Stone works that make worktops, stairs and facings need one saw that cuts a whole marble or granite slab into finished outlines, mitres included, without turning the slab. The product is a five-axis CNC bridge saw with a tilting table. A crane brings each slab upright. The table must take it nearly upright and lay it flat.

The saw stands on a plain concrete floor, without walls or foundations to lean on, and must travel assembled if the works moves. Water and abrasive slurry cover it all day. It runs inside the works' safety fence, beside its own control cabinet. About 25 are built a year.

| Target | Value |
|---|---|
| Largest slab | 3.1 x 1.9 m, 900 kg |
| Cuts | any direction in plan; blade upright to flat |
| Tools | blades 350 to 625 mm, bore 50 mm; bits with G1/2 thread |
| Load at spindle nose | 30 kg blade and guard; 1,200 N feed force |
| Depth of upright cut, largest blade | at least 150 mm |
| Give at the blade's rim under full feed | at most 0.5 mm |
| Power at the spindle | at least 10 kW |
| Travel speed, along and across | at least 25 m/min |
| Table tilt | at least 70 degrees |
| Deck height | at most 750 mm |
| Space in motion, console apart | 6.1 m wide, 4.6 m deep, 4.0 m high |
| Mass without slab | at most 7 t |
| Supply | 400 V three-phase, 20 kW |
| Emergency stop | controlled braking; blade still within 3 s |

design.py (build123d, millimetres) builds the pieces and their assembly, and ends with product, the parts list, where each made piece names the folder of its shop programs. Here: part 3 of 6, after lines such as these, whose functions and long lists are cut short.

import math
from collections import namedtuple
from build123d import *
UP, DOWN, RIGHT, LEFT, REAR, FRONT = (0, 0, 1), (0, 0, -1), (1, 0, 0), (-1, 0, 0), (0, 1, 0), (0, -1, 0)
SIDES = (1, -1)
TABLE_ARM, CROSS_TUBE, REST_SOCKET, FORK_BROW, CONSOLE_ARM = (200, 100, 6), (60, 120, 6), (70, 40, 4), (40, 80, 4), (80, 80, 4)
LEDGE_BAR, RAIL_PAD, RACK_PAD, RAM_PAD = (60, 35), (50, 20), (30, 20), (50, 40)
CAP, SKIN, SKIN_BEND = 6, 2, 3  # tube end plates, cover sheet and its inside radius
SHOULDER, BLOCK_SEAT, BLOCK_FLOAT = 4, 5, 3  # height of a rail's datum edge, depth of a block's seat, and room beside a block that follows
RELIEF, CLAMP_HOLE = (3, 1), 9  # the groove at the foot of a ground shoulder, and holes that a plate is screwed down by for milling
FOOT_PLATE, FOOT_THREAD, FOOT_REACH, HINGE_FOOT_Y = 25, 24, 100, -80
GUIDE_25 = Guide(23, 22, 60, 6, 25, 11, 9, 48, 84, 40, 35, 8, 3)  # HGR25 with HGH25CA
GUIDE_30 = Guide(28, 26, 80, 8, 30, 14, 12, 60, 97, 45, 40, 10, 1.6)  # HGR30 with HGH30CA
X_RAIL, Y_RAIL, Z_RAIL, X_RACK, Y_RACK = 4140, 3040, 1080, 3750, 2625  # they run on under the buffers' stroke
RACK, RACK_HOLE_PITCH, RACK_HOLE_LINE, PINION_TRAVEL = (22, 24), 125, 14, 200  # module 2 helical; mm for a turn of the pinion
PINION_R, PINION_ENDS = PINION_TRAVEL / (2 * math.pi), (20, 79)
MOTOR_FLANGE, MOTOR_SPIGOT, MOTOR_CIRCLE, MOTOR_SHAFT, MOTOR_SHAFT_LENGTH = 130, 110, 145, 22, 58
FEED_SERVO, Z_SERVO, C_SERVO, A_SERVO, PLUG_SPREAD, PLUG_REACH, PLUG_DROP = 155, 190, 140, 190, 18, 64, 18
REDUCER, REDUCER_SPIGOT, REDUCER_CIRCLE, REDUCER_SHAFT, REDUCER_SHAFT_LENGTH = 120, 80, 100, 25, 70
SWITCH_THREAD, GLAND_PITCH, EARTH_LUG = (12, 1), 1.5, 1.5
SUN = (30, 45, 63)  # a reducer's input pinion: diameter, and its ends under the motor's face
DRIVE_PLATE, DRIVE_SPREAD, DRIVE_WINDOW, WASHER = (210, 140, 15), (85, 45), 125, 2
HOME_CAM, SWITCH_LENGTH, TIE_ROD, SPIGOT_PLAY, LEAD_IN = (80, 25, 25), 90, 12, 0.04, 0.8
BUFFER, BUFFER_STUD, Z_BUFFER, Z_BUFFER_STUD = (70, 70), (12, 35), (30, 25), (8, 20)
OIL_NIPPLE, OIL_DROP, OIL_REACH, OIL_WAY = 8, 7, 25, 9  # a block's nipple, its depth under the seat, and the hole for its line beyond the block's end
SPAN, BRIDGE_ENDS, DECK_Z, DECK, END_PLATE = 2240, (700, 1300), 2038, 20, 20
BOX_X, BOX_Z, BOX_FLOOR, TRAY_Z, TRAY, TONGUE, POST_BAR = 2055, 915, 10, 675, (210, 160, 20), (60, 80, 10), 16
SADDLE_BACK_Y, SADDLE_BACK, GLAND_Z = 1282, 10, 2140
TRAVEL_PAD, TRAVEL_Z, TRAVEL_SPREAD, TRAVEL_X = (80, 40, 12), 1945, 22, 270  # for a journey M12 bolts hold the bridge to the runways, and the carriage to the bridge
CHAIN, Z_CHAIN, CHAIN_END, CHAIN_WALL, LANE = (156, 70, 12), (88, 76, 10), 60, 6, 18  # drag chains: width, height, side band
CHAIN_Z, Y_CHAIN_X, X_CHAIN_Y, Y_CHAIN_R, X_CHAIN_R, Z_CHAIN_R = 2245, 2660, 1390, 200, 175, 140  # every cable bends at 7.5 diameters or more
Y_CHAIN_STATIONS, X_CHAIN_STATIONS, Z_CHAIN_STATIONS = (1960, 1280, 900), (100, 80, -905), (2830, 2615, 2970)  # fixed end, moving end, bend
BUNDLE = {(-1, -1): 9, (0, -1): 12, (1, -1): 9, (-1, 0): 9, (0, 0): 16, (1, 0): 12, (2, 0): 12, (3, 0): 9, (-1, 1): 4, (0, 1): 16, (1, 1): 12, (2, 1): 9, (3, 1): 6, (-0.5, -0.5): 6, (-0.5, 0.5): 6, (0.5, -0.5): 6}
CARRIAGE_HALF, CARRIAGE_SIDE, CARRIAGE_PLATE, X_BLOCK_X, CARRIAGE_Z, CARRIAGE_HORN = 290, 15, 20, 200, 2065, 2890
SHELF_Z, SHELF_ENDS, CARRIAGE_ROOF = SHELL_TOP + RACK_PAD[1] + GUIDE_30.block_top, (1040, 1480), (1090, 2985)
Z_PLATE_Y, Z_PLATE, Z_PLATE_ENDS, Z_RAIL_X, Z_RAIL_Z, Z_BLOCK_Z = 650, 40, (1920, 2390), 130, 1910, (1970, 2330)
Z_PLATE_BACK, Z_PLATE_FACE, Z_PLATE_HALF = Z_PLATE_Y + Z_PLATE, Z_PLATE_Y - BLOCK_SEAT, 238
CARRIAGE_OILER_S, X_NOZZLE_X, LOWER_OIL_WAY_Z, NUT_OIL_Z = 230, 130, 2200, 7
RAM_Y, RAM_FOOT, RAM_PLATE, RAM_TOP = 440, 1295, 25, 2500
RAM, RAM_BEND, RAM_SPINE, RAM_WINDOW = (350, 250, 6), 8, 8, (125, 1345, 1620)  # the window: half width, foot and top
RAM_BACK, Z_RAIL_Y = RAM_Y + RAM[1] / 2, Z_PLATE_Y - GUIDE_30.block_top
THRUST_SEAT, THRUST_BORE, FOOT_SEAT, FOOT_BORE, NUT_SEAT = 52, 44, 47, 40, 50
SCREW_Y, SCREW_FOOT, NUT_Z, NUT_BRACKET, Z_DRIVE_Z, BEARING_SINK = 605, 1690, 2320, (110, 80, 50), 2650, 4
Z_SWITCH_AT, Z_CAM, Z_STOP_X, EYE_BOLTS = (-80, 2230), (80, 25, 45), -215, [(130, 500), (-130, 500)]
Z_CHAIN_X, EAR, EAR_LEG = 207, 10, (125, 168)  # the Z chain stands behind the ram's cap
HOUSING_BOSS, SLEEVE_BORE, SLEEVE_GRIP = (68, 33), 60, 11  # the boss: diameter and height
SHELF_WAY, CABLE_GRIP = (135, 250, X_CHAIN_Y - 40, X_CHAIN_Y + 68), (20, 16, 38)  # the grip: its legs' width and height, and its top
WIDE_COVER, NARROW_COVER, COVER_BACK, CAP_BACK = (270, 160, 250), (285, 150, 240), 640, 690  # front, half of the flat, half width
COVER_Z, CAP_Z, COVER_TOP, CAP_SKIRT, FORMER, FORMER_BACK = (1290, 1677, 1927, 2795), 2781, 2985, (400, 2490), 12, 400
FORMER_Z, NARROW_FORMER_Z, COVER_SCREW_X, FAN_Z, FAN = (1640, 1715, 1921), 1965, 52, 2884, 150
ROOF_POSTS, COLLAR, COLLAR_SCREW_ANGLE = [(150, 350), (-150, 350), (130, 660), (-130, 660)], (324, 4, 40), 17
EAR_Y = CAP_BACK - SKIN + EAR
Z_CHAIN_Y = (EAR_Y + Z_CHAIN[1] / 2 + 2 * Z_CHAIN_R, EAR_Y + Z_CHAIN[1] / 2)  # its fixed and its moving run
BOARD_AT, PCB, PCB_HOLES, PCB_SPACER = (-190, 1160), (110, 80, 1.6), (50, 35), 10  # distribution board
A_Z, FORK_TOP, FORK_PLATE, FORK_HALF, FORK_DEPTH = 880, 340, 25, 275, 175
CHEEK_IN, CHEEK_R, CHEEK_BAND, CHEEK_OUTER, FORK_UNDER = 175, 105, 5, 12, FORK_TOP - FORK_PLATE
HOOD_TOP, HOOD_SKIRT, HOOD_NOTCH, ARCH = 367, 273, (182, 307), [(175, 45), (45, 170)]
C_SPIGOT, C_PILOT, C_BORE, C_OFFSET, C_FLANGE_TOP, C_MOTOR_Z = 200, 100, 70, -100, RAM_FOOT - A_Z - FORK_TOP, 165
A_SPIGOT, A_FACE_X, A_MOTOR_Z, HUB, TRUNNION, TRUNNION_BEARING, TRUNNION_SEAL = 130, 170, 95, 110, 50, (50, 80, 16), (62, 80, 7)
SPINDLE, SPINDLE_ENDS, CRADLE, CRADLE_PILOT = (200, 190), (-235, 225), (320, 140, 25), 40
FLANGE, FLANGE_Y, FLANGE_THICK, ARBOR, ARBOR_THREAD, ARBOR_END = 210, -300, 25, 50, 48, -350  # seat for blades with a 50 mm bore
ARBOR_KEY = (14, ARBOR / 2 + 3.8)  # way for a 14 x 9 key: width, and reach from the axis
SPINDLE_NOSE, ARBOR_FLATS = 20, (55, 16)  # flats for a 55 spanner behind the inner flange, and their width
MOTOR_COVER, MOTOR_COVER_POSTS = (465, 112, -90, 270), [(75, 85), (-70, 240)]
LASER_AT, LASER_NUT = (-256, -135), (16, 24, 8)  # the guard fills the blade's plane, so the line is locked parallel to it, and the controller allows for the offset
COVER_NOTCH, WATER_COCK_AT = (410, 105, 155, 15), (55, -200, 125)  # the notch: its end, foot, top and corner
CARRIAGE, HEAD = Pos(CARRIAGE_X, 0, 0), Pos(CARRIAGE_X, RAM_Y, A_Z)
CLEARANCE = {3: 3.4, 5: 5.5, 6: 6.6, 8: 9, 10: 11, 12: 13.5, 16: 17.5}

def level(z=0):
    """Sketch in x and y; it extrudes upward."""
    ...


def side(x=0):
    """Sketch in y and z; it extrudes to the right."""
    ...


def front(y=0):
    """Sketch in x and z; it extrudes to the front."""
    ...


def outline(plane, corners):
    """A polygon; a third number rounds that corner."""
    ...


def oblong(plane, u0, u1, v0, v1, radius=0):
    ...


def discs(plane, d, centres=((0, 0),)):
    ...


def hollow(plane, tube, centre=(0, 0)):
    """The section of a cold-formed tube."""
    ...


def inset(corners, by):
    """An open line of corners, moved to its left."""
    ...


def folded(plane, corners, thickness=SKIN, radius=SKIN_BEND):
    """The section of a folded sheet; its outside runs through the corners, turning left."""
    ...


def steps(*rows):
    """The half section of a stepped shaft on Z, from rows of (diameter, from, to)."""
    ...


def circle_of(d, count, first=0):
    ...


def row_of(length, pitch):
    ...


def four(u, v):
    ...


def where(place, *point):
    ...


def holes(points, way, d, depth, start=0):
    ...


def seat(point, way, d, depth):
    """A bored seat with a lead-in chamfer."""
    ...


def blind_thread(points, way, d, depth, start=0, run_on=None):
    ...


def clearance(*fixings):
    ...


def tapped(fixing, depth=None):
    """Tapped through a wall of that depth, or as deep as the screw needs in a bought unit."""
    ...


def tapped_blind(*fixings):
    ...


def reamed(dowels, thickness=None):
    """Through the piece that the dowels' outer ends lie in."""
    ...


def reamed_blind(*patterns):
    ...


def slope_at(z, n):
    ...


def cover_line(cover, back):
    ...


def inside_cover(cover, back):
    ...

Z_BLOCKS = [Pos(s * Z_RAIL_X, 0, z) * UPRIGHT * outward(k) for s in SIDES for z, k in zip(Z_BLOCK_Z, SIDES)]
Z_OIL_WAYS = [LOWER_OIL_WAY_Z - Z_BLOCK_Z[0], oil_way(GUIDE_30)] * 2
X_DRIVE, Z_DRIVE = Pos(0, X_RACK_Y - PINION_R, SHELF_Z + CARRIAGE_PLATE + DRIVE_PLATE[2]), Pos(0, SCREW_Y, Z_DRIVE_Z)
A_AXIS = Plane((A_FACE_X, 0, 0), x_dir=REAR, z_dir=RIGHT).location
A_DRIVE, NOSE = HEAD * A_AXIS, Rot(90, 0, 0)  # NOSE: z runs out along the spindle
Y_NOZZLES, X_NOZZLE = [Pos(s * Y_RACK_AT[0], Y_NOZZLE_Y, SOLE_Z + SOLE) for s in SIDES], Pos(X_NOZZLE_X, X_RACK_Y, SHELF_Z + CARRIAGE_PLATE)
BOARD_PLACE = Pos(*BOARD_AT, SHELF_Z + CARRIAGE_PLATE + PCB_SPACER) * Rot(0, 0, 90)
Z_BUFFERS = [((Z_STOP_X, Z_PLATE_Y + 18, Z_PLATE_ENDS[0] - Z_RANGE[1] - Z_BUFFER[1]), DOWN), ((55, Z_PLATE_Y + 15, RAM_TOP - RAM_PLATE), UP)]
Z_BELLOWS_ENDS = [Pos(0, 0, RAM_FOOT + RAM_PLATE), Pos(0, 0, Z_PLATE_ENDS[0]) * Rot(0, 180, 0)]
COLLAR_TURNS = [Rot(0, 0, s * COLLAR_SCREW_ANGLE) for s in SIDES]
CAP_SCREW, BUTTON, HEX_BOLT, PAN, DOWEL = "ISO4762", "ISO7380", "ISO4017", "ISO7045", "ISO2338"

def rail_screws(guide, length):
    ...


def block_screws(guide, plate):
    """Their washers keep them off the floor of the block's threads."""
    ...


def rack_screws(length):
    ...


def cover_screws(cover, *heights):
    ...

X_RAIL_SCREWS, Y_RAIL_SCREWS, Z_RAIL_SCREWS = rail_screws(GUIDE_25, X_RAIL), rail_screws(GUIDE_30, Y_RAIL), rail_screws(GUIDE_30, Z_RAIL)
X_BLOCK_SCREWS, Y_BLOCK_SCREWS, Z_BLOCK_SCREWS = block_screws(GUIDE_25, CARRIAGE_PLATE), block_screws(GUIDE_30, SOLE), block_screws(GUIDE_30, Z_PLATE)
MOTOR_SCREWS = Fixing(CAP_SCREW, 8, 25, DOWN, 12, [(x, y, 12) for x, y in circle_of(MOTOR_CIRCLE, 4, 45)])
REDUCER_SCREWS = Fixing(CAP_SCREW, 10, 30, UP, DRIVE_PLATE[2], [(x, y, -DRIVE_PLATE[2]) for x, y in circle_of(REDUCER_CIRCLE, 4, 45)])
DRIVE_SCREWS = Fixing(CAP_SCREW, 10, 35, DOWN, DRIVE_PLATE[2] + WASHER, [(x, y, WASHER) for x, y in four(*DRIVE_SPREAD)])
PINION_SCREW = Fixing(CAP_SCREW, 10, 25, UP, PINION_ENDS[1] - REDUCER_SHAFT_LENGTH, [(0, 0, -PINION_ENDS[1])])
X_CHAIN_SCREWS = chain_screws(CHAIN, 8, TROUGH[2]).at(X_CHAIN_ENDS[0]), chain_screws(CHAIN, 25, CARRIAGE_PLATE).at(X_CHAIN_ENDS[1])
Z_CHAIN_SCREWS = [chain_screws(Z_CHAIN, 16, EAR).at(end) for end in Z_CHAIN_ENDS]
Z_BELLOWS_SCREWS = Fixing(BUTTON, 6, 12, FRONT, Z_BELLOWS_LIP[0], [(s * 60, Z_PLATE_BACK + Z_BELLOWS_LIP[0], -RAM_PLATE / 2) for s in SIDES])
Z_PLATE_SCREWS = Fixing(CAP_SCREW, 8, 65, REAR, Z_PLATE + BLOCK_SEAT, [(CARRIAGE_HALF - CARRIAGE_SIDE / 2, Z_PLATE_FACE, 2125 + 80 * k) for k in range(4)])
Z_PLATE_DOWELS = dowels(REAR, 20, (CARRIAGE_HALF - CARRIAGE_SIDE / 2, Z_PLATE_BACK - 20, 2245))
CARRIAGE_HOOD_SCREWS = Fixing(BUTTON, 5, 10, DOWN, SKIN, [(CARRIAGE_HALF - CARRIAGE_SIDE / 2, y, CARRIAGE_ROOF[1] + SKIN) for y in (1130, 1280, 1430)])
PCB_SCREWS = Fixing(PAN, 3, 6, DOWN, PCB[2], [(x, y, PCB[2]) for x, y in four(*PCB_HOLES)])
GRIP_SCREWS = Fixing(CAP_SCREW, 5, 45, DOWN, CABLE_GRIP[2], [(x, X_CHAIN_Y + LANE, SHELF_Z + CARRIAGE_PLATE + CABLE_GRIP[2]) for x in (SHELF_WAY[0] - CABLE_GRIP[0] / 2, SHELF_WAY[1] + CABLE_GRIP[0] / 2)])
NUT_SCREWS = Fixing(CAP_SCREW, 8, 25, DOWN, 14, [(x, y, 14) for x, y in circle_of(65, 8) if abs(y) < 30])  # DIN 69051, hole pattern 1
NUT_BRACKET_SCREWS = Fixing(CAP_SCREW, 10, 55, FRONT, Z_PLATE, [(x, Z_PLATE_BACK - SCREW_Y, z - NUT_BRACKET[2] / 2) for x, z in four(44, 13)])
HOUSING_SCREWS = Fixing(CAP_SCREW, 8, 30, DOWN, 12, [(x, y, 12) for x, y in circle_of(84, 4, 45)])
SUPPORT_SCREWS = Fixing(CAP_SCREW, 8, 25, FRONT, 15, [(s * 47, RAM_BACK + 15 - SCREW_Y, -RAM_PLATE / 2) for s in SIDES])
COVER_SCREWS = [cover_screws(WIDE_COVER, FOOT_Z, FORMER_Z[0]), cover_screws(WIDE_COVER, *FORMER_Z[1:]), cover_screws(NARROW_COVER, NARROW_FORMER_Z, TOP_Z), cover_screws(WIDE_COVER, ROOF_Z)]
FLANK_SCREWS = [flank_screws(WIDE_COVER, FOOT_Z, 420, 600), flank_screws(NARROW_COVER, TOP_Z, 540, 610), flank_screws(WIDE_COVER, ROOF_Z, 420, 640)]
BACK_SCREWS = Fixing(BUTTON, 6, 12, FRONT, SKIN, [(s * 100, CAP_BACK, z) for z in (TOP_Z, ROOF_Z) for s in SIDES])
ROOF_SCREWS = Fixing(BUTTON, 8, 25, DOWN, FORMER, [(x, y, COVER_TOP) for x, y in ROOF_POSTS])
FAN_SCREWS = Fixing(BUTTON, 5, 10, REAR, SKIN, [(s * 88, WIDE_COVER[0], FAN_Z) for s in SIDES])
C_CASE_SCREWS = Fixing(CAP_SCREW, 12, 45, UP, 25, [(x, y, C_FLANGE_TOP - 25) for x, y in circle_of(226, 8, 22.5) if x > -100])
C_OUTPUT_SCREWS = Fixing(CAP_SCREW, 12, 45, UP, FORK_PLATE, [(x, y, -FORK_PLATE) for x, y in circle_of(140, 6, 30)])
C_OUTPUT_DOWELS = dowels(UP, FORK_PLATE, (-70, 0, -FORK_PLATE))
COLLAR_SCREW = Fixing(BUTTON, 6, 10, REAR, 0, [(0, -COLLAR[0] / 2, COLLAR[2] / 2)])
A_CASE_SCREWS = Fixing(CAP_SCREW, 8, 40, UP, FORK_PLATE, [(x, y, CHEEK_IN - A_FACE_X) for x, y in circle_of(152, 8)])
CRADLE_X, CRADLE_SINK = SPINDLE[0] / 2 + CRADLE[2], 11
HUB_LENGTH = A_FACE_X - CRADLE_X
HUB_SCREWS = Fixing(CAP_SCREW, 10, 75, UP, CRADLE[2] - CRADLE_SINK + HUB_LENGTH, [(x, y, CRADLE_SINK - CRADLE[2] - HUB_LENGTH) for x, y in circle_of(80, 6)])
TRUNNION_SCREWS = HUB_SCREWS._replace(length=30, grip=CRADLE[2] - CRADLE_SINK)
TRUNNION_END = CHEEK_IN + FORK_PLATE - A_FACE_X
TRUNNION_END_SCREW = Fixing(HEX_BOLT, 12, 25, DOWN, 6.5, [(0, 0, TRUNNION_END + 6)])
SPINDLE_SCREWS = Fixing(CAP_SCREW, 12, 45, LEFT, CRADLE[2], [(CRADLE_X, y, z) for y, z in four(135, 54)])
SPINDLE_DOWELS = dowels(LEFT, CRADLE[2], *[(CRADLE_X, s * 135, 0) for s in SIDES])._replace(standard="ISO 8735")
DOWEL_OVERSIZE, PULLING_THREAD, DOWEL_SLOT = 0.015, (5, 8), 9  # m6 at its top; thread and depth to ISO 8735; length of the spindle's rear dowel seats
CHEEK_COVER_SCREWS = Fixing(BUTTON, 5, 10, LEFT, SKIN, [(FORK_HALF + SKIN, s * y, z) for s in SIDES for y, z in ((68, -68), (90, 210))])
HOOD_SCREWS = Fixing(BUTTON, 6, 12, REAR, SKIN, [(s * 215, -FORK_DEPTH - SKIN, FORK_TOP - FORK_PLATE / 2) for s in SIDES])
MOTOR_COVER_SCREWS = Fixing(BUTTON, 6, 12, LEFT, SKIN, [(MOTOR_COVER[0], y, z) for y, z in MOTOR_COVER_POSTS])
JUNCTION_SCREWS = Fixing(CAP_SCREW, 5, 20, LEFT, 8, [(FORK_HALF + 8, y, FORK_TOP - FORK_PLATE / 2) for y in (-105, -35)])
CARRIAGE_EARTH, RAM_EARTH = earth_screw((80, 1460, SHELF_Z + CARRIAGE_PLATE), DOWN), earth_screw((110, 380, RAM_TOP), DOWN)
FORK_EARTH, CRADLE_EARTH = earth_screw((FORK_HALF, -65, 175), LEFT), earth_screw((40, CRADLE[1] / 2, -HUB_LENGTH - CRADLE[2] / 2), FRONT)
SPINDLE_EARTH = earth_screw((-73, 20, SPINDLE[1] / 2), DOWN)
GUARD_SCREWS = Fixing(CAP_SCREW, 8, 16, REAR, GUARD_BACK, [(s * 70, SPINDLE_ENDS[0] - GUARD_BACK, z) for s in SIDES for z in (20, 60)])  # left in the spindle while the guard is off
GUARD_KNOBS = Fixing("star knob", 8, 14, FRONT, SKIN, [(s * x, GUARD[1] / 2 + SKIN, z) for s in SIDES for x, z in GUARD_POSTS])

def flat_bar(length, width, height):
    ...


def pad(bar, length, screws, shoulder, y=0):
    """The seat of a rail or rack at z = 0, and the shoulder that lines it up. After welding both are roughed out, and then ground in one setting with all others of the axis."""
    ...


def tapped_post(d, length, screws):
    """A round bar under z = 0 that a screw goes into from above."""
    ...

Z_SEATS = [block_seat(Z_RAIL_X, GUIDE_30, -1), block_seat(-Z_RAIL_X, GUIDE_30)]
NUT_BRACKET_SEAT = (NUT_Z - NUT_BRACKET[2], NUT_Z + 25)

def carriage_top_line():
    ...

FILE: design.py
def make_carriage_side():
    """Its front edge is milled and ground after welding, true to the seats of the X blocks."""
    y, n = Z_PLATE_BACK, GUIDE_25.block_top + CARRIAGE_PLATE
    low, corner, ridge, horn = carriage_top_line()
    with BuildPart() as plate:
        extrude(outline(side(CARRIAGE_HALF - CARRIAGE_SIDE), [(y, CARRIAGE_Z), slope_at(CARRIAGE_Z, n), (*slope_at(2670, n), 20), (SHELF_ENDS[0], 2670), (SHELF_ENDS[0], low[1]), low, (*corner, 2 * SKIN_BEND), (*ridge, 20), horn, (y, CARRIAGE_HORN)]), CARRIAGE_SIDE)
        holes([(CARRIAGE_HALF, *at) for at in ((750, 2350), (750, 2840), (1430, 2930))], LEFT, CLAMP_HOLE, CARRIAGE_SIDE)
        tapped_blind(Z_PLATE_SCREWS, CARRIAGE_HOOD_SCREWS)
        reamed_blind(Z_PLATE_DOWELS)
    return plate.part


def make_carriage_shelf():
    """Carries the X drive, the board and the end of the X chain"""
    with BuildPart() as shelf:
        extrude(oblong(level(SHELF_Z), -CARRIAGE_HALF, CARRIAGE_HALF, *SHELF_ENDS), CARRIAGE_PLATE)
        holes([where(X_DRIVE, 0, 0, -DRIVE_PLATE[2])], DOWN, DRIVE_WINDOW, CARRIAGE_PLATE)
        tapped(DRIVE_SCREWS.at(X_DRIVE), CARRIAGE_PLATE)
        clearance(X_CHAIN_SCREWS[1].at(CARRIAGE.inverse()))
        extrude(oblong(level(SHELF_Z), *SHELF_WAY, 10), CARRIAGE_PLATE, mode=Mode.SUBTRACT)  # cable way
        for screws in (GRIP_SCREWS, CARRIAGE_EARTH):
            tapped(screws, CARRIAGE_PLATE)
        holes([X_NOZZLE.position], DOWN, 8, CARRIAGE_PLATE)
        blind_thread([where(BOARD_PLACE, x, y, -PCB_SPACER) for x, y in four(*PCB_HOLES)], DOWN, 3, 7)
    return shelf.part


def make_carriage_hood():
    """The Z chain rises through its notch"""
    line = inset(carriage_top_line(), -SKIN)
    ridge, horn = (Vector(0, *corner) for corner in line[2:])
    with BuildPart() as hood:
        extrude(folded(side(), line), CARRIAGE_HALF, both=True)
        slope = Plane(horn, x_dir=RIGHT, z_dir=Vector(RIGHT).cross(ridge - horn))
        extrude(oblong(slope, EAR_LEG[0] - 10, CARRIAGE_HALF + 20, -20, (ridge - horn).length - 15, 10), 2 * SKIN, both=True, mode=Mode.SUBTRACT)
        clearance(CARRIAGE_HOOD_SCREWS, CARRIAGE_HOOD_SCREWS.mirrored())
    return hood.part


def make_carriage_ear():
    """Takes the fixed end of the Z chain"""
    z = Z_CHAIN_STATIONS[0]
    with BuildPart() as ear:
        extrude(oblong(front(Z_CHAIN_Y[0] + Z_CHAIN[1] / 2 + EAR), Z_CHAIN_X - Z_CHAIN[0] / 2, CARRIAGE_HALF - CARRIAGE_SIDE, z, z + CHAIN_END), EAR)
        clearance(Z_CHAIN_SCREWS[0])
    return ear.part


def make_z_plate():
    """Carries the four Z blocks and the bracket of the ball nut, the right blocks and the bracket each against a milled wall."""
    (z0, z1), thickness = Z_PLATE_ENDS, Z_PLATE + BLOCK_SEAT
    bolt_z = DECK_Z + DECK / 2  # travel bolts go through its ears into the edge of the bridge's deck
    half = [(Z_PLATE_HALF, z0, 5), (Z_PLATE_HALF, bolt_z - 20, 10), (CARRIAGE_HALF + 5, bolt_z - 20), (CARRIAGE_HALF + 5, z1)]
    with BuildPart() as plate:
        extrude(outline(front(Z_PLATE_BACK), half + [(-c[0], *c[1:]) for c in half[::-1]]), thickness)
        for walls in Z_SEATS:
            extrude(oblong(front(Z_PLATE_Y), *walls, z0, z1), BLOCK_SEAT, mode=Mode.SUBTRACT)
        extrude(oblong(front(Z_PLATE_Y), -Z_RAIL_X, Z_RAIL_X, *NUT_BRACKET_SEAT), BLOCK_SEAT, mode=Mode.SUBTRACT)
        clearance(Z_PLATE_SCREWS, Z_PLATE_SCREWS.mirrored(), Z_BLOCK_SCREWS.at(*Z_BLOCKS), NUT_BRACKET_SCREWS.at(Pos(0, SCREW_Y, NUT_Z)))
        for pins in (Z_PLATE_DOWELS, Z_PLATE_DOWELS.mirrored()):
            reamed(pins, thickness)
        holes([(Z_SWITCH_AT[0], Z_PLATE_FACE, Z_SWITCH_AT[1])], REAR, SWITCH_THREAD[0], thickness)
        holes([(s * TRAVEL_X, Z_PLATE_FACE, bolt_z) for s in SIDES], REAR, CLEARANCE[12], thickness)
        holes([*[where(at, way, 0, GUIDE_30.block_top) for at, way in zip(Z_BLOCKS, Z_OIL_WAYS)], (0, Z_PLATE_Y, NUT_Z + NUT_OIL_Z)], REAR, OIL_WAY, Z_PLATE)
        tapped_blind(Z_BELLOWS_SCREWS.at(Z_BELLOWS_ENDS[1]))
    return plate.part


def make_nut_bracket():
    """Its top is the seat of the ball nut's flange"""
    width, depth, height = NUT_BRACKET
    back = Z_PLATE_Y - SCREW_Y
    with BuildPart() as bracket:
        extrude(oblong(level(-height), -width / 2, width / 2, back - depth, back), height)
        seat((0, 0, 0), DOWN, NUT_SEAT, height)
        tapped_blind(NUT_SCREWS, NUT_BRACKET_SCREWS)
    return bracket.part


def make_distribution_board():
    with BuildPart() as board:
        extrude(oblong(level(), -PCB[0] / 2, PCB[0] / 2, -PCB[1] / 2, PCB[1] / 2), PCB[2])
        holes(PCB_SCREWS.points, DOWN, 3.2, PCB[2])
    return board.part


# ================================================================ ram
def make_ram_channel():
    """Front and flanks of the ram. Behind the lower cover its window lets the C servo out"""
    x, y, back = RAM[0] / 2, RAM_Y - RAM[1] / 2, RAM_BACK - RAM_SPINE
    half, z0, z1 = RAM_WINDOW
    with BuildPart() as channel:
        extrude(folded(level(RAM_FOOT + RAM_PLATE), [(-x, back), (-x, y), (x, y), (x, back)], RAM[2], RAM_BEND), RAM_TOP - RAM_FOOT - 2 * RAM_PLATE)
        extrude(oblong(front(y + RAM[2]), -half, half, z0, z1, 30), RAM[2], mode=Mode.SUBTRACT)
    return channel.part


def make_ram_spine():
    """Closes the channel, and carries the rail pads"""
    with BuildPart() as plate:
        extrude(oblong(front(RAM_BACK), -RAM[0] / 2, RAM[0] / 2, RAM_FOOT + RAM_PLATE, RAM_TOP - RAM_PLATE), RAM_SPINE)
        tapped(SUPPORT_SCREWS.at(Pos(0, SCREW_Y, SCREW_FOOT)), RAM_SPINE)
    return plate.part


def make_ram_pad():
    return pad(RAM_PAD, Z_RAIL, Z_RAIL_SCREWS, -GUIDE_30.width / 2)


def make_z_cam():
    return flat_bar(*Z_CAM)


def make_z_stop():
    """Stands on the ram's flange beside the bellows, and carries a buffer on z = 0"""
    d, stud = Z_BUFFER_STUD
    with BuildPart() as post:
        extrude(discs(level(), Z_BUFFER[0]), Z_BUFFERS[0][0][2] - RAM_FOOT - RAM_PLATE, dir=DOWN)
        blind_thread([(0, 0, 0)], DOWN, d, stud + 3)
    return post.part

def make_ram_flange():
    """Takes the C reducer from below; its motor passes through the notch"""
    with BuildPart() as flange:
        extrude(outline(level(RAM_FOOT), inside_cover(WIDE_COVER, Z_PLATE_BACK)), RAM_PLATE)
        seat((0, RAM_Y, RAM_FOOT), UP, C_SPIGOT, RAM_PLATE)
        extrude(oblong(level(RAM_FOOT), C_OFFSET - 68, 0, RAM_Y - 68, RAM_Y + 68, 10), RAM_PLATE, mode=Mode.SUBTRACT)
        tapped(C_CASE_SCREWS.at(Pos(0, RAM_Y, A_Z + FORK_TOP)), RAM_PLATE)
        holes([(x, RAM_Y + y, RAM_FOOT) for x, y in four(205, 60)], UP, 9, RAM_PLATE)  # drains
        tapped_blind(COVER_SCREWS[0], FLANK_SCREWS[0], FLANK_SCREWS[0].mirrored(), Z_BELLOWS_SCREWS.at(Z_BELLOWS_ENDS[0]))
    return flange.part


def make_collar():
    """Shields the seal of C; two screws close its rinsing holes."""
    d, wall, height = COLLAR
    with BuildPart() as collar:
        extrude(discs(level(), d), height)
        holes([(0, 0, 0)], UP, d - 2 * wall, height)
        for turn in COLLAR_TURNS:
            tapped(COLLAR_SCREW.at(turn), 2 * wall)
    return collar.part


def make_ram_top():
    """Carries the ball screw's bearings and the Z drive"""
    z = RAM_TOP - RAM_PLATE
    with BuildPart() as plate:
        extrude(outline(level(z), inside_cover(NARROW_COVER, CAP_BACK - SKIN)), RAM_PLATE)
        holes([(0, RAM_Y, z)], UP, 120, RAM_PLATE)  # cable way
        holes([(x, y, z) for x, y in EYE_BOLTS], UP, 16, RAM_PLATE)  # for the eye bolts that the ram is lifted by
        holes([(0, SCREW_Y, z)], UP, THRUST_BORE, RAM_PLATE)
        seat((0, SCREW_Y, RAM_TOP), DOWN, THRUST_SEAT, BEARING_SINK)
        tapped(HOUSING_SCREWS.at(Pos(0, SCREW_Y, RAM_TOP)), RAM_PLATE)
        holes([Z_BUFFERS[1][0]], UP, Z_BUFFER_STUD[0], RAM_PLATE)
        tapped(RAM_EARTH, RAM_PLATE)
        tapped_blind(COVER_SCREWS[2], FLANK_SCREWS[1], FLANK_SCREWS[1].mirrored(), BACK_SCREWS)
    return plate.part


def former(cover):
    """A rib round the front of the ram that a cover is screwed to"""
    x, y = RAM[0] / 2, RAM_Y - RAM[1] / 2
    with BuildPart() as rib:
        extrude(outline(level(), [*inside_cover(cover, FORMER_BACK), (x, FORMER_BACK), (x, y), (-x, y), (-x, FORMER_BACK)]), FORMER / 2, both=True)
        tapped_blind(cover_screws(cover, 0))
    return rib.part


def make_wide_former():
    return former(WIDE_COVER)


def make_narrow_former():
    return former(NARROW_COVER)


def make_chain_ear():
    """Takes the moving end of the Z chain, whose cables pass under its arm into the ram"""
    (x0, x1), x2, foot, z = EAR_LEG, WIDE_COVER[2] - 2 * SKIN, RAM_TOP - RAM_PLATE, Z_CHAIN_STATIONS[1]
    with BuildPart() as ear:
        extrude(outline(front(EAR_Y), [(x0, foot), (x1, foot), (x1, z, 10), (x2, z, 5), (x2, z + CHAIN_END, 5), (x0, z + CHAIN_END, 20)]), EAR)
        clearance(Z_CHAIN_SCREWS[1])
    return ear.part


def make_drive_post():
    """Faced after welding, in one setting with the seat of the screw's bearing"""
    return tapped_post(25, Z_DRIVE_Z - DRIVE_PLATE[2] - RAM_TOP, DRIVE_SCREWS)


def make_roof_post():
    return tapped_post(POST_BAR, COVER_TOP - FORMER - RAM_TOP, ROOF_SCREWS)


def make_bearing_housing():
    """Holds two 7205 bearings, the lower of which centres it in the ram's top. It stands 0.2 off, so that its screws clamp the rings"""
    depth, r, lip, gap = 30 - BEARING_SINK, THRUST_SEAT / 2, THRUST_BORE / 2, 0.2
    boss, top = (HOUSING_BOSS[0] - SPIGOT_PLAY) / 2, HOUSING_BOSS[1]
    with BuildPart() as housing:
        revolve(outline(Plane.XZ, [(r + 0.5, gap), (51, gap), (52, 1 + gap), (52, 12), (boss, 12), (boss, top - 1), (boss - 1, top), (lip, top), (lip, depth), (r, depth), (r, 0.5 + gap)]), Axis.Z)
        clearance(HOUSING_SCREWS)
    return housing.part


def make_drive_sleeve():
    """Stands on the bearing housing's boss, and centres the reducer's plate on the screw. A key reaches the coupling's clamps through its holes"""
    r, seat_r, foot = (REDUCER_SPIGOT - SPIGOT_PLAY) / 2, HOUSING_BOSS[0] / 2, -SLEEVE_GRIP
    face = Z_DRIVE_Z - RAM_TOP - HOUSING_BOSS[1]
    top = face - 5.5
    with BuildPart() as sleeve:
        revolve(outline(Plane.XZ, [(seat_r + 0.5, foot), (r - 0.5, foot), (r, foot + 0.5), (r, top - 1), (r - 1, top), (SLEEVE_BORE / 2, top), (SLEEVE_BORE / 2, 0), (seat_r, 0), (seat_r, foot + 0.5)]), Axis.Z)
        holes([(0, -r, face - drop) for drop in (51, 93)], REAR, 18, r)
    return sleeve.part


def make_screw_support():
    """Holds the floating 6204 bearing"""
    y = RAM_BACK - SCREW_Y
    half = [(58, y), (58, y + SUPPORT_SCREWS.grip), (37, y + SUPPORT_SCREWS.grip, 3), (37, 38, 25)]
    with BuildPart() as support:
        extrude(outline(level(-RAM_PLATE), half + [(-c[0], *c[1:]) for c in half[::-1]]), RAM_PLATE)
        seat((0, 0, 0), DOWN, FOOT_SEAT, 15)
        holes([(0, 0, 0)], DOWN, FOOT_BORE, RAM_PLATE)
        clearance(SUPPORT_SCREWS)
    return support.part


def ram_cover(cover, z0, z1, *fixings):
    with BuildPart() as sheet:
        extrude(folded(level(z0), cover_line(cover, COVER_BACK)), z1 - z0)
        clearance(*fixings)
    return sheet.part


def make_lower_cover():
    return ram_cover(WIDE_COVER, COVER_Z[0], COVER_Z[1] - 1, COVER_SCREWS[0], FLANK_SCREWS[0], FLANK_SCREWS[0].mirrored())


def make_waist_cover():
    return ram_cover(WIDE_COVER, *COVER_Z[1:3], COVER_SCREWS[1])


def make_upper_cover():
    return ram_cover(NARROW_COVER, COVER_Z[2] + 1, COVER_Z[3], COVER_SCREWS[2], FLANK_SCREWS[1], FLANK_SCREWS[1].mirrored())


def make_ram_cap():
    y, z = CAP_SKIRT
    with BuildPart() as cap:
        extrude(folded(level(z), cover_line(WIDE_COVER, CAP_BACK)), COVER_TOP - z)
        extrude(outline(side(), [(0, z), (y, z), (y, CAP_Z - 30), (y - 30, CAP_Z), (0, CAP_Z)]), 300, both=True, mode=Mode.SUBTRACT)
        with BuildSketch(front(WIDE_COVER[0] + SKIN)):  # fan grille
            with Locations((0, FAN_Z)):
                Circle(FAN / 2)
                for r in (63, 50, 37):
                    Circle(r + 1.5, mode=Mode.SUBTRACT)
                    Circle(r - 1.5)
                Circle(24, mode=Mode.SUBTRACT)
                Rectangle(FAN + 10, 10, mode=Mode.SUBTRACT)
                Rectangle(10, FAN + 10, mode=Mode.SUBTRACT)
        extrude(amount=SKIN, mode=Mode.SUBTRACT)
        clearance(COVER_SCREWS[3], FLANK_SCREWS[2], FLANK_SCREWS[2].mirrored(), FAN_SCREWS)
    return cap.part


def make_ram_roof():
    with BuildPart() as roof:
        extrude(outline(level(COVER_TOP - FORMER), inside_cover(WIDE_COVER, CAP_BACK - SKIN)), FORMER)
        clearance(ROOF_SCREWS)
        tapped_blind(COVER_SCREWS[3], FLANK_SCREWS[2], FLANK_SCREWS[2].mirrored(), BACK_SCREWS)
    return roof.part


def make_ram_back():
    """Notched round the chain's ear"""
    half, foot = WIDE_COVER[2] - SKIN - 1, RAM_TOP - RAM_PLATE
    x, z = EAR_LEG[0] - 5, Z_CHAIN_STATIONS[1] + CHAIN_END + 5
    with BuildPart() as sheet:
        extrude(outline(front(CAP_BACK), [(-half, foot, 3), (x, foot, 3), (x, z, 10), (half, z, 3), (half, COVER_TOP, 3), (-half, COVER_TOP, 3)]), SKIN)
        clearance(BACK_SCREWS)
        holes([(u, CAP_BACK, 2600) for u in row_of(210, 30)], FRONT, 11, SKIN)  # the fan's air leaves here
    return sheet.part


# ================================================================ fork
def make_fork_top():
    with BuildPart() as plate:
        extrude(oblong(level(FORK_UNDER), -FORK_HALF, FORK_HALF, -FORK_DEPTH, FORK_DEPTH, 10), FORK_PLATE)
        seat((0, 0, FORK_TOP), DOWN, C_PILOT, FORK_PLATE)
        clearance(C_OUTPUT_SCREWS.at(Pos(0, 0, FORK_TOP)))
        reamed(C_OUTPUT_DOWELS.at(Pos(0, 0, FORK_TOP)))
        holes([(*LASER_AT, FORK_TOP)], DOWN, 16, FORK_PLATE)
        holes([(x, y, FORK_TOP) for x, y in four(130, 70)], DOWN, 9, FORK_PLATE)  # drains
        tapped_blind(HOOD_SCREWS, HOOD_SCREWS.at(Rot(0, 0, 180)), JUNCTION_SCREWS)
    return plate.part


def cheek_outline(plane, radius=CHEEK_R, top=FORK_UNDER):
    with BuildSketch(plane) as sketch:
        Circle(radius)
        Rectangle(2 * radius, top, align=(Align.CENTER, Align.MIN))
    return sketch.sketch


def make_drive_cheek():
    with BuildPart() as cheek:
        extrude(cheek_outline(side(CHEEK_IN)), FORK_PLATE)
        seat((CHEEK_IN + FORK_PLATE, 0, 0), LEFT, A_SPIGOT, FORK_PLATE)
        clearance(A_CASE_SCREWS.at(A_AXIS))
        extrude(oblong(side(CHEEK_IN), -40, 40, 215, 295, 10), FORK_PLATE, mode=Mode.SUBTRACT)  # cable way
    return cheek.part


def make_bearing_cheek():
    """Drawn on the right like its mate, and turned to the left. The A reducer locates the cradle, so the bearing floats in this bore."""
    with BuildPart() as cheek:
        extrude(cheek_outline(side(CHEEK_IN)), FORK_PLATE)
        seat((CHEEK_IN + FORK_PLATE, 0, 0), LEFT, TRUNNION_BEARING[1], FORK_PLATE)
        holes([(CHEEK_IN, s * y, z) for s in SIDES for y, z in ((25, -75), (70, 260))], RIGHT, 9, FORK_PLATE)  # drains and vents
    return cheek.part


def make_outer_cheek():
    x = FORK_HALF - CHEEK_OUTER
    with BuildPart() as cheek:
        extrude(cheek_outline(side(x)), CHEEK_OUTER)
        holes([(x, 0, 0)], RIGHT, 174, CHEEK_OUTER)
        extrude(oblong(side(x), -40, 40, 190, 275, 10), CHEEK_OUTER, mode=Mode.SUBTRACT)  # cable way
        tapped(CHEEK_COVER_SCREWS, CHEEK_OUTER)
        tapped(FORK_EARTH, CHEEK_OUTER)
    return cheek.part


def make_cheek_band():
    with BuildPart() as band:
        extrude(cheek_outline(side(CHEEK_IN), CHEEK_R + CHEEK_BAND), FORK_HALF - CHEEK_IN)
        extrude(cheek_outline(side(CHEEK_IN)), FORK_HALF - CHEEK_IN, mode=Mode.SUBTRACT)
    return band.part


def make_cheek_cover():
    with BuildPart() as cover:
        extrude(cheek_outline(side(FORK_HALF), CHEEK_R, HOOD_SKIRT - 3), SKIN)
        clearance(CHEEK_COVER_SCREWS)
    return cover.part


def make_fork_arch():
    half = [(CHEEK_IN, FORK_UNDER), ARCH[0], (*ARCH[1], 40)]
    with BuildPart() as wall:
        extrude(outline(front(-CHEEK_R + 3), half + [(-c[0], *c[1:]) for c in half[::-1]]), CHEEK_BAND + 3)
    return wall.part


def make_fork_brow():
    with BuildPart() as tube:
        extrude(hollow(side(), FORK_BROW, (0, -FORK_BROW[1] / 2)), CHEEK_IN, both=True)
    return tube.part


def make_hose_shelf():
    with BuildPart() as shelf:
        extrude(outline(level(), [(20, 0), (20, -65), (205, -65, 10), (205, -4), (FORK_HALF - CHEEK_IN, -4), (FORK_HALF - CHEEK_IN, 0)]), 12)
    return shelf.part


def make_fork_hood():
    x, y, relief = FORK_HALF + SKIN, FORK_DEPTH + SKIN, SKIN + SKIN_BEND + 1
    with BuildPart() as hood:
        extrude(folded(side(), [(y, HOOD_SKIRT), (y, HOOD_TOP), (-y, HOOD_TOP), (-y, HOOD_SKIRT)]), x - relief, both=True)
        extrude(folded(front(), [(x, HOOD_SKIRT), (x, HOOD_TOP), (-x, HOOD_TOP), (-x, HOOD_SKIRT)]), y - relief, both=True)
        extrude(oblong(front(), -HOOD_NOTCH[0], HOOD_NOTCH[0], 0, HOOD_NOTCH[1], 4), y, both=True, mode=Mode.SUBTRACT)
        holes([(0, 0, HOOD_TOP)], DOWN, C_SPIGOT + 8, SKIN)
        holes([(x, LASER_AT[1], 300)], LEFT, 11, SKIN)  # the laser's lead
        clearance(HOOD_SCREWS, HOOD_SCREWS.at(Rot(0, 0, 180)), JUNCTION_SCREWS)
    return hood.part


def make_cover_post():
    return tapped_post(POST_BAR, MOTOR_COVER[0] - SKIN - FORK_HALF, MOTOR_COVER_SCREWS)


def motor_cover_line():
    x, y, rim = *MOTOR_COVER[:2], FORK_HALF + 1
    return [(rim, -y), (x, -y), (x, y), (rim, y)]


def make_motor_cover():
    _, y, z0, z1 = MOTOR_COVER
    with BuildPart() as cover:
        extrude(folded(level(z0 + SKIN), motor_cover_line()), z1 - z0 - 2 * SKIN)
        clearance(MOTOR_COVER_SCREWS)
        extrude(oblong(front(-y + SKIN), FORK_HALF - 20, *COVER_NOTCH), SKIN, mode=Mode.SUBTRACT)  # spindle cable and water leave here
    return cover.part


def make_motor_cover_end():
    """Its slot passes the laser's lead at the top, and drains at the bottom."""
    line = motor_cover_line()
    with BuildPart() as end:
        extrude(outline(level(), [line[0], *[(*c, SKIN + SKIN_BEND) for c in line[1:-1]], line[-1]]), SKIN)
        extrude(oblong(level(), FORK_HALF - 20, 360, -52, -22, 8), SKIN, mode=Mode.SUBTRACT)
    return end.part


# ================================================================ cradle and blade flanges
def make_cradle_plate():
    """z runs outward along A, from the face of the A reducer."""
    length, height, thickness = CRADLE
    inner = -HUB_LENGTH - thickness
    with BuildPart() as plate:
        extrude(oblong(level(inner), -length / 2, length / 2, -height / 2, height / 2, 15), thickness)
        holes([(0, 0, inner)], UP, CRADLE_PILOT, thickness)
        clearance(TRUNNION_SCREWS, SPINDLE_SCREWS.at(A_AXIS.inverse()))
        reamed(SPINDLE_DOWELS.at(A_AXIS.inverse()))
        holes(TRUNNION_SCREWS.points, DOWN, 18, CRADLE_SINK)
        tapped_blind(CRADLE_EARTH)
    return plate.part


def hub_profile():
    pilot, z = CRADLE_PILOT / 2 - SPIGOT_PLAY / 2, -HUB_LENGTH
    return [(0, z - 6), (pilot - 1, z - 6), (pilot, z - 5), (pilot, z), (HUB / 2 - 1, z), (HUB / 2, z + 1), (HUB / 2, -1), (HUB / 2 - 1, 0)]


def make_drive_hub():
    pilot = CRADLE_PILOT / 2 - SPIGOT_PLAY / 2
    with BuildPart() as hub:
        revolve(outline(Plane.XZ, [*hub_profile(), (pilot, 0), (pilot, 4), (pilot - 1, 5), (0, 5)]), Axis.Z)
        clearance(HUB_SCREWS)
    return hub.part


def make_trunnion():
    shoulder, r, end = TRUNNION_END - TRUNNION_BEARING[2], TRUNNION / 2 + 0.005, TRUNNION_END - 0.5  # k5 seat for a 6010 bearing
    with BuildPart() as trunnion:
        revolve(outline(Plane.XZ, [*hub_profile(), (TRUNNION_SEAL[0] / 2, 0), (TRUNNION_SEAL[0] / 2, shoulder - 1), (TRUNNION_SEAL[0] / 2 - 1, shoulder), (r, shoulder), (r, end - 1), (r - 1, end), (0, end)]), Axis.Z)
        tapped_blind(TRUNNION_SCREWS, TRUNNION_END_SCREW)
    return trunnion.part


def make_blade_flange():
    """Its clamping face is z = 0; it grips the blade with its rim only. The inner one is keyed; the outer, of the same make, is clamped by the nut."""
    r, bore = FLANGE / 2, ARBOR / 2
    with BuildPart() as flange:
        revolve(outline(Plane.XZ, [(bore + 1, 1.5), (r - 22, 1.5), (r - 20, 0), (r - 1, 0), (r, 1), (r, 8), (45, FLANGE_THICK), (bore + 1, FLANGE_THICK), (bore, FLANGE_THICK - 1), (bore, 2.5)]), Axis.Z)
        extrude(oblong(level(), 0, ARBOR_KEY[1], -ARBOR_KEY[0] / 2, ARBOR_KEY[0] / 2), FLANGE_THICK, mode=Mode.SUBTRACT)
    return flange.part


# ================================================================ standard parts
HEADS = {CAP_SCREW: {5: (8.5, 5), 6: (10, 6), 8: (13, 8), 10: (16, 10), 12: (18, 12), 16: (24, 16)}, BUTTON: {5: (9.5, 2.75), 6: (10.5, 3.3), 8: (14, 4.4)},
         HEX_BOLT: {10: (16, 6.4), 12: (18, 7.5), 16: (24, 10), 20: (30, 12.5)}, PAN: {3: (5.6, 2.4)}}
NUTS = {12: (18, 10.8), 16: (24, 14.8), 20: (30, 18), 24: (36, 21.5)}


def hexagon(plane, flats):
    return outline(plane, circle_of(flats / math.cos(math.pi / 6), 6))


def make_screw(standard, d, length):
    head, height = HEADS[standard][d]
    shank = [(0, -length), (d / 2, -length)]
    with BuildPart() as screw:
        if standard == HEX_BOLT:
            extrude(discs(level(-length), d), length)
            extrude(hexagon(level(), head), height)
        else:
            crown = [(head / 2, height)] if standard == CAP_SCREW else [(head / 2, 0.3 * height), (head / 4, height)]
            revolve(outline(Plane.XZ, [*shank, (d / 2, 0), (head / 2, 0), *crown, (0, height)]), Axis.Z)
            extrude(hexagon(level(0.45 * height), (0.8 if standard == CAP_SCREW else 0.6) * d), height, mode=Mode.SUBTRACT)
    return screw.part


def make_nut(d, flats=None, height=None):
    flats, height = (flats, height) if flats else NUTS[d]
    with BuildPart() as nut:
        extrude(hexagon(level(), flats), height)
        holes([(0, 0, 0)], UP, d, height)
    return nut.part


def make_lock_nut(d):
    """With a nylon insert."""
    flats, height = NUTS[d]
    with BuildPart() as nut:
        extrude(hexagon(level(), flats), height)
        extrude(discs(level(height), 0.9 * flats), 0.3 * d)
        holes([(0, 0, 0)], UP, d, 2 * height)
    return nut.part


def make_ring(bore, outside, width):
    with BuildPart() as ring:
        revolve(oblong(Plane.XZ, bore / 2, outside / 2, 0, width), Axis.Z)
    return ring.part


def make_inner_ring(bore, outside, width):
    return make_ring(bore, bore + 0.32 * (outside - bore), width)


def make_outer_ring(bore, outside, width):
    """With its balls and seals."""
    inner, race, r = bore / 2 + 0.16 * (outside - bore) + 0.05, outside / 2 - 0.16 * (outside - bore), outside / 2
    with BuildPart() as ring:
        revolve(outline(Plane.XZ, [(inner, 0.5), (race, 0.5), (race, 0), (r, 0), (r, width), (race, width), (race, width - 0.5), (inner, width - 0.5)]), Axis.Z)
    return ring.part


def make_tie_rod(length):
    with BuildPart() as rod:
        extrude(discs(level(-length), TIE_ROD), length)
    return rod.part


def make_stepped(*rows):
    with BuildPart() as part:
        revolve(steps(*rows), Axis.Z)
    return part.part


def make_pull_dowel():
    """It is drawn out of its blind hole by the thread in its end, when the spindle is changed"""
    with BuildPart() as pin:
        extrude(discs(level(), SPINDLE_DOWELS.d + DOWEL_OVERSIZE), SPINDLE_DOWELS.length)
        blind_thread([(0, 0, SPINDLE_DOWELS.length)], DOWN, *PULLING_THREAD)
    return pin.part


def make_buffer(size, stud):
    return make_stepped((stud[0], -stud[1], 0), (size[0], 0, size[1]))


def make_levelling_foot():
    with BuildPart() as foot:
        revolve(steps((100, 0, 12), (FOOT_THREAD, 12, 100)), Axis.Z)
        extrude(hexagon(level(12), NUTS[FOOT_THREAD][0]), 12)
    return foot.part


def make_grease_nipple():
    with BuildPart() as nipple:
        revolve(steps((6, -6, 0), (4, 0, 7), (6.5, 7, 10.5)), Axis.Z)
        extrude(hexagon(level(), 7), 3)
    return nipple.part


def make_star_knob():
    with BuildPart() as knob:
        revolve(steps((GUARD_KNOBS.d, -GUARD_KNOBS.length, 0), (18, 0, 12), (40, 12, 26)), Axis.Z)
        holes([(x, y, 12) for x, y in circle_of(46, 7)], UP, 12, 14)
    return knob.part


def make_gland(thread, flats, cable):
    with BuildPart() as gland:
        revolve(steps((thread, -SADDLE_BACK, 0), (flats - 2, 0, 24)), Axis.Z)
        for z in (0, 12):
            extrude(hexagon(level(z), flats), 6)
        holes([(0, 0, 24)], DOWN, cable, 24 + SADDLE_BACK)
    return gland.part


def make_cable_grip():
    """A split frame that stands over the shelf's cable way, and squeezes each cable in a rubber insert."""
    (x0, x1, y0, y1), (leg, clear, height), z = SHELF_WAY, CABLE_GRIP, SHELF_Z + CARRIAGE_PLATE
    with BuildPart() as grip:
        extrude(oblong(level(z), x0 - leg, x1 + leg, y0, y1, 5), height)
        extrude(oblong(level(z), x0, x1, y0, y1), clear, mode=Mode.SUBTRACT)
        for (across, up), d in BUNDLE.items():
            holes([(Z_CHAIN_X - up * LANE, X_CHAIN_Y + across * LANE, z)], UP, d, height)
        clearance(GRIP_SCREWS)
    return grip.part


def make_edge_trim():
    """Grips the edge of the notch in the motor cover."""
    (end, foot, top, corner), y = COVER_NOTCH, -MOTOR_COVER[1]
    with BuildPart() as trim:
        extrude(oblong(front(y + SKIN + 2), FORK_HALF - 40, end + 6, foot - 6, top + 6, corner + 6), SKIN + 4)
        extrude(oblong(front(y + SKIN), FORK_HALF - 40, end + 6, foot - 6, top + 6), SKIN, mode=Mode.SUBTRACT)
        extrude(oblong(front(y + SKIN), FORK_HALF - 40, *COVER_NOTCH), SKIN)
        extrude(oblong(front(y + SKIN + 2), FORK_HALF - 40, end - 3, foot + 3, top - 3, corner - 3), SKIN + 4, mode=Mode.SUBTRACT)
        split(bisect_by=side(FORK_HALF + 6))
    return trim.part


def make_pcb_spacer():
    with BuildPart() as spacer:
        extrude(hexagon(level(), 5.5), PCB_SPACER)
        extrude(discs(level(-6), 3), 6)
        holes([(0, 0, PCB_SPACER)], DOWN, 3, 7)
    return spacer.part


def make_earth_lug():
    with BuildPart() as lug:
        extrude(oblong(level(-EARTH_LUG), -6, 22, -6, 6, 5), EARTH_LUG)
        holes([(0, 0, 0)], DOWN, 6.4, EARTH_LUG)
    return lug.part


def make_lashing_ring():
    """A forged ring that hangs in its weld-on saddle; the two are drawn as one"""
    with BuildPart() as ring:
        extrude(outline(front(-6), [(-42, 36, 14), (-56, -80, 22), (56, -80, 22), (42, 36, 14)]), 14)
        extrude(outline(front(-6), [(-30, 22, 5), (-40, -66, 10), (40, -66, 10), (30, 22, 5)]), 14, mode=Mode.SUBTRACT)
        extrude(outline(side(), [(0, 12), (0, 46), (-26, 46, 12), (-26, 12, 12)]), 26, both=True)
    return ring.part


# ================================================================ guides, racks and ball screw
def rail_section(guide, play=0):
    w, h = guide.width / 2 + play, guide.height
    half = [(w, 0), (w, 0.3 * h), (w - 3, 0.42 * h), (w - 3, 0.6 * h), (w, 0.72 * h), (w, h + 10 * play)]
    return outline(side(), half + [(-y, z) for y, z in half[::-1]])


def make_rail(guide, length):
    screws = rail_screws(guide, length)
    with BuildPart() as rail:
        extrude(rail_section(guide), length / 2, both=True)
        clearance(screws)
        holes(screws.points, UP, guide.sink_d, guide.sink)
    return rail.part


def make_block(guide):
    half = guide.block_width / 2
    with BuildPart() as block:
        extrude(oblong(side(), -half, half, 6, guide.block_top), guide.block_length / 2 - 12, both=True)
        extrude(oblong(side(), 1 - half, half - 1, 6, guide.block_top - 1), guide.block_length / 2, both=True)  # end caps with wipers
        extrude(rail_section(guide, 0.05), guide.block_length / 2, both=True, mode=Mode.SUBTRACT)
        extrude(discs(side(guide.block_length / 2), OIL_NIPPLE, [(0, guide.block_top - OIL_DROP)]), OIL_NIPPLE)
        tapped(block_screws(guide, 0), guide.thread)
    return block.part


def make_rack(length):
    """Drawn to its pitch line at y = 0, without teeth"""
    screws = rack_screws(length)
    with BuildPart() as rack:
        extrude(oblong(side(), 0.1, RACK[0], 0, RACK[1]), length / 2, both=True)
        clearance(screws)
        holes(screws.points, UP, 11, 7)
    return rack.part


def key(shaft, width, proud, z0, z1):
    """A parallel key, or its way, along +x of a shaft on Z."""
    return oblong(side(), -width / 2, width / 2, z0, z1), shaft / 2 + proud


def make_pinion():
    """Drawn to its pitch circle, without teeth"""
    top, bottom = PINION_ENDS
    with BuildPart() as pinion:
        revolve(steps((2 * PINION_R - 0.2, -bottom, 26 - bottom), (48, 26 - bottom, -top)), Axis.Z)
        holes([(0, 0, -top)], DOWN, REDUCER_SHAFT, REDUCER_SHAFT_LENGTH - top + 0.5)
        extrude(*key(REDUCER_SHAFT, 8, 3.3, -REDUCER_SHAFT_LENGTH, -top), mode=Mode.SUBTRACT)
        clearance(PINION_SCREW)
    return pinion.part


SCREW_SHOULDER = RAM_TOP - BEARING_SINK


def make_ball_screw():
    z = SCREW_SHOULDER
    with BuildPart() as screw:
        revolve(steps((20.01, SCREW_FOOT - 17, SCREW_FOOT), (26, SCREW_FOOT, SCREW_FOOT + 5), (32, SCREW_FOOT + 5, z), (25.01, z, z + 30), (25, z + 30, z + 46), (20, z + 46, z + 80)), Axis.Z)  # k5 journals
        extrude(*key(20, 6, 2, z + 54, z + 78))
    return screw.part


def make_ball_nut():
    with BuildPart() as nut:
        revolve(steps((NUT_SEAT - SPIGOT_PLAY, -76, 0), (80, 0, NUT_SCREWS.grip)), Axis.Z)
        extrude(oblong(level(-80), -50, 50, -31, 31), 100, mode=Mode.INTERSECT)
        extrude(discs(front(31 + OIL_NIPPLE), OIL_NIPPLE, [(0, NUT_OIL_Z)]), OIL_NIPPLE)
        holes([(0, 0, -76)], UP, 32.1, 100)
        clearance(NUT_SCREWS)
    return nut.part


def make_coupling():
    """Its origin is the reducer's face."""
    with BuildPart() as coupling:
        revolve(steps((56, -104, -82), (48, -82, -62), (56, -62, -40)), Axis.Z)
        holes([(0, 0, -40)], DOWN, REDUCER_SHAFT, 32)
        holes([(0, 0, -104)], UP, 20, 32)
        extrude(*key(REDUCER_SHAFT, 8, 3.3, -72, -40), mode=Mode.SUBTRACT)
        extrude(*key(20, 6, 2.8, -104, -72), mode=Mode.SUBTRACT)
    return coupling.part


# ================================================================ servos and reducers; each has its output face on z = 0 and its motor above
def motor_flange(plane, x=0):
    half, corner = MOTOR_FLANGE / 2, 11
    return outline(plane, [(x + u, v) for a, b in four(1, 1) for u, v in (((a * half, b * (half - corner)), (a * (half - corner), b * half))[::a * b])])


def rotor_rows(length, play=0):
    """Front journal, magnets with brake disc, rear journal and encoder wheel."""
    gap = 10 * play
    return [(28 + play, -6, 14 - play), (70 + gap, 14 - play, length - 52 + play), (20 + play, length - 52 + play, length - 26 - gap), (50 + gap, length - 26 - gap, length - 20 + gap)]


def make_servo_stator(length):
    half = MOTOR_FLANGE / 2
    with BuildPart() as case:
        extrude(motor_flange(level()), MOTOR_SCREWS.grip)
        extrude(discs(level(-6), MOTOR_SPIGOT - SPIGOT_PLAY), 6)
        extrude(outline(level(), [c for a, b in four(1, 1) for c in ((a * half, b * 24), (a * 24, b * half))[::a * b]]), length - 36)
        extrude(discs(level(length - 36), 84), 36)  # encoder cap
        extrude(discs(front(PLUG_REACH), 26, [(s * PLUG_SPREAD, length - PLUG_DROP) for s in SIDES]), 36)  # keyed plugs
        revolve(steps(*rotor_rows(length, 0.1)), Axis.Z, mode=Mode.SUBTRACT)
        clearance(MOTOR_SCREWS)
    return case.part


def make_servo_rotor(length):
    with BuildPart() as rotor:
        revolve(steps((MOTOR_SHAFT, -MOTOR_SHAFT_LENGTH, -6), *rotor_rows(length)), Axis.Z)
        extrude(*key(MOTOR_SHAFT, 6, 2.5, 2 - MOTOR_SHAFT_LENGTH, -16))
    return rotor.part


def input_rows(play=0):
    """The sun pinion and clamp hub under a motor's face."""
    return [(SUN[0] + 4 * play, -SUN[2] - play, -SUN[1] - play), (44 + play, -SUN[1] - play, -20 + play), (36 + play, -20 + play, -10 + 40 * play)]


def motor_seat(place):
    """Cuts the recess, the room for the input hub and the tapped holes that take a servo."""
    with Locations(place):
        add(make_stepped(*input_rows(0.1)[:2], (36.1, -19.9, -7), (MOTOR_SPIGOT, -7, 0)), mode=Mode.SUBTRACT)
    tapped(MOTOR_SCREWS.at(place))


def make_input_hub():
    with BuildPart() as hub:
        revolve(steps(*input_rows()), Axis.Z)
        holes([(0, 0, 0)], DOWN, MOTOR_SHAFT, MOTOR_SHAFT_LENGTH + 1)
        extrude(*key(MOTOR_SHAFT, 6, 2.8, -MOTOR_SHAFT_LENGTH, 0), mode=Mode.SUBTRACT)
    return hub.part


def carrier_rows(play=0):
    return [(35 + play, -PINION_ENDS[0], 24 - play), (84 + play, 24 - play, REDUCER - SUN[1] - 1 + play)]


def make_reducer_case():
    with BuildPart() as case:
        revolve(steps((REDUCER_SPIGOT - SPIGOT_PLAY, -5, 0), (115, 0, REDUCER - 35)), Axis.Z)
        extrude(motor_flange(level(REDUCER - 35)), 35)
        revolve(steps(*carrier_rows(0.1)), Axis.Z, mode=Mode.SUBTRACT)
        motor_seat(Pos(0, 0, REDUCER))
        tapped(REDUCER_SCREWS)
    return case.part


def make_reducer_output():
    with BuildPart() as shaft:
        revolve(steps((REDUCER_SHAFT, -REDUCER_SHAFT_LENGTH, -PINION_ENDS[0]), *carrier_rows()), Axis.Z)
        extrude(*key(REDUCER_SHAFT, 8, 3, 2 - REDUCER_SHAFT_LENGTH, -42))
        holes([(0, 0, REDUCER)], DOWN, SUN[0] + 0.2, SUN[2] + 0.2)
        tapped(PINION_SCREW)
    return shaft.part


def c_output_rows(play=0):
    return [(170 + play, 0, 25 - play), (184 + play, 25 - play, 45 + play), (-2 * C_OFFSET - SUN[0] - 0.3 + play, 45 + play, C_MOTOR_Z - SUN[1] - 1 + play)]


def make_c_reducer_case():
    with BuildPart() as case:
        revolve(steps((C_SPIGOT, 12, C_FLANGE_TOP - C_CASE_SCREWS.grip), (250, C_FLANGE_TOP - C_CASE_SCREWS.grip, C_FLANGE_TOP), (C_SPIGOT - SPIGOT_PLAY, C_FLANGE_TOP, 126)), Axis.Z)
        extrude(motor_flange(level(C_FLANGE_TOP), C_OFFSET), C_MOTOR_Z - C_FLANGE_TOP)
        revolve(steps(*c_output_rows(0.1)), Axis.Z, mode=Mode.SUBTRACT)
        holes([(0, 0, 0)], UP, C_BORE - 1, 126)
        motor_seat(Pos(C_OFFSET, 0, C_MOTOR_Z))
        clearance(C_CASE_SCREWS)
    return case.part

def make_c_reducer_output():
    with BuildPart() as flange:
        revolve(steps((C_PILOT - SPIGOT_PLAY, -5, 0), *c_output_rows()), Axis.Z)
        holes([(0, 0, -5)], UP, C_BORE, C_MOTOR_Z)
        holes([(0, 0, -5)], UP, C_BORE + 16, 25)
        tapped(C_OUTPUT_SCREWS)
        reamed_blind(C_OUTPUT_DOWELS)
    return flange.part


def a_output_rows(play=0):
    return [(HUB + play, 0, 12 - play), (118 + play, 12 - play, 24 + play), (HUB + play, 24 + play, A_MOTOR_Z - SUN[1] - 1 + play)]


def make_a_reducer_case():
    shoulder = CHEEK_IN + FORK_PLATE - A_FACE_X
    with BuildPart() as case:
        revolve(steps((A_SPIGOT - SPIGOT_PLAY, 5, shoulder), (170, shoulder, A_MOTOR_Z - 25)), Axis.Z)
        extrude(motor_flange(level(A_MOTOR_Z - 25)), 25)
        revolve(steps(*a_output_rows(0.1)), Axis.Z, mode=Mode.SUBTRACT)
        motor_seat(Pos(0, 0, A_MOTOR_Z))
        tapped(A_CASE_SCREWS)
    return case.part


def make_a_reducer_output():
    with BuildPart() as flange:
        revolve(steps(*a_output_rows()), Axis.Z)
        holes([(0, 0, 0)], UP, CRADLE_PILOT, 6)
        holes([(0, 0, A_MOTOR_Z)], DOWN, SUN[0] + 0.2, SUN[2] + 0.2)
        tapped(HUB_SCREWS)
    return flange.part


# ================================================================ spindle
HALF_INCH, HALF_INCH_PITCH = 20.96, 1.814  # G1/2


def arbor_rows(play=0):
    """From the fan to the shoulder behind the inner flange; z runs out along the nose."""
    rear, gap = -SPINDLE_ENDS[1], 10 * play
    return [(130 + gap, rear + 12 - gap, rear + 36 + gap), (45 + play, rear + 36 + gap, -140 - play), (110 + gap, -140 - play, 150 + play), (65 + play, 150 + play, -FLANGE_Y - FLANGE_THICK)]


def make_spindle_stator():
    x, z, (y0, y1) = SPINDLE[0] / 2, SPINDLE[1] / 2, SPINDLE_ENDS
    with BuildPart() as case:
        extrude(oblong(front(y1), -x, x, -z, z, 18), y1 - y0)
        for u in row_of(140, 20):  # cooling ribs
            extrude(oblong(level(), u - 4, u + 4, -110, y1 - 50), z, both=True, mode=Mode.SUBTRACT)
        extrude(oblong(front(y1), -x + 10, x - 10, -z + 10, z - 10), y1 - y0 - 10)
        for s in SIDES:  # lead-in between the cradle plates
            extrude(outline(level(), [(s * x, y1 - 8), (s * (x - 2), y1), (s * x, y1)]), z, both=True, mode=Mode.SUBTRACT)
        extrude(discs(front(y0), 108), SPINDLE_NOSE)  # nose with the labyrinth seal
        extrude(oblong(level(z), -55, 55, -225, -135, 10), 80)  # terminal box and water inlet
        with Locations(NOSE):
            add(make_stepped(*arbor_rows(0.1)), mode=Mode.SUBTRACT)
        holes([WATER_COCK_AT], LEFT, HALF_INCH, 16)
        for screws in (SPINDLE_SCREWS, SPINDLE_SCREWS.mirrored(), GUARD_SCREWS, SPINDLE_EARTH):
            tapped(screws)
        rear, *ahead = SPINDLE_DOWELS.points
        located = SPINDLE_DOWELS._replace(points=ahead)
        reamed_blind(located, located.mirrored())
        for s in SIDES:  # the rear dowels stand in slots, which take up the scatter of their distance and the case's growth
            with BuildSketch(side(s * x)), Locations(rear[1:]):
                SlotOverall(DOWEL_SLOT, located.d)
            extrude(amount=-s * (located.length - located.grip + 1), mode=Mode.SUBTRACT)
    return case.part
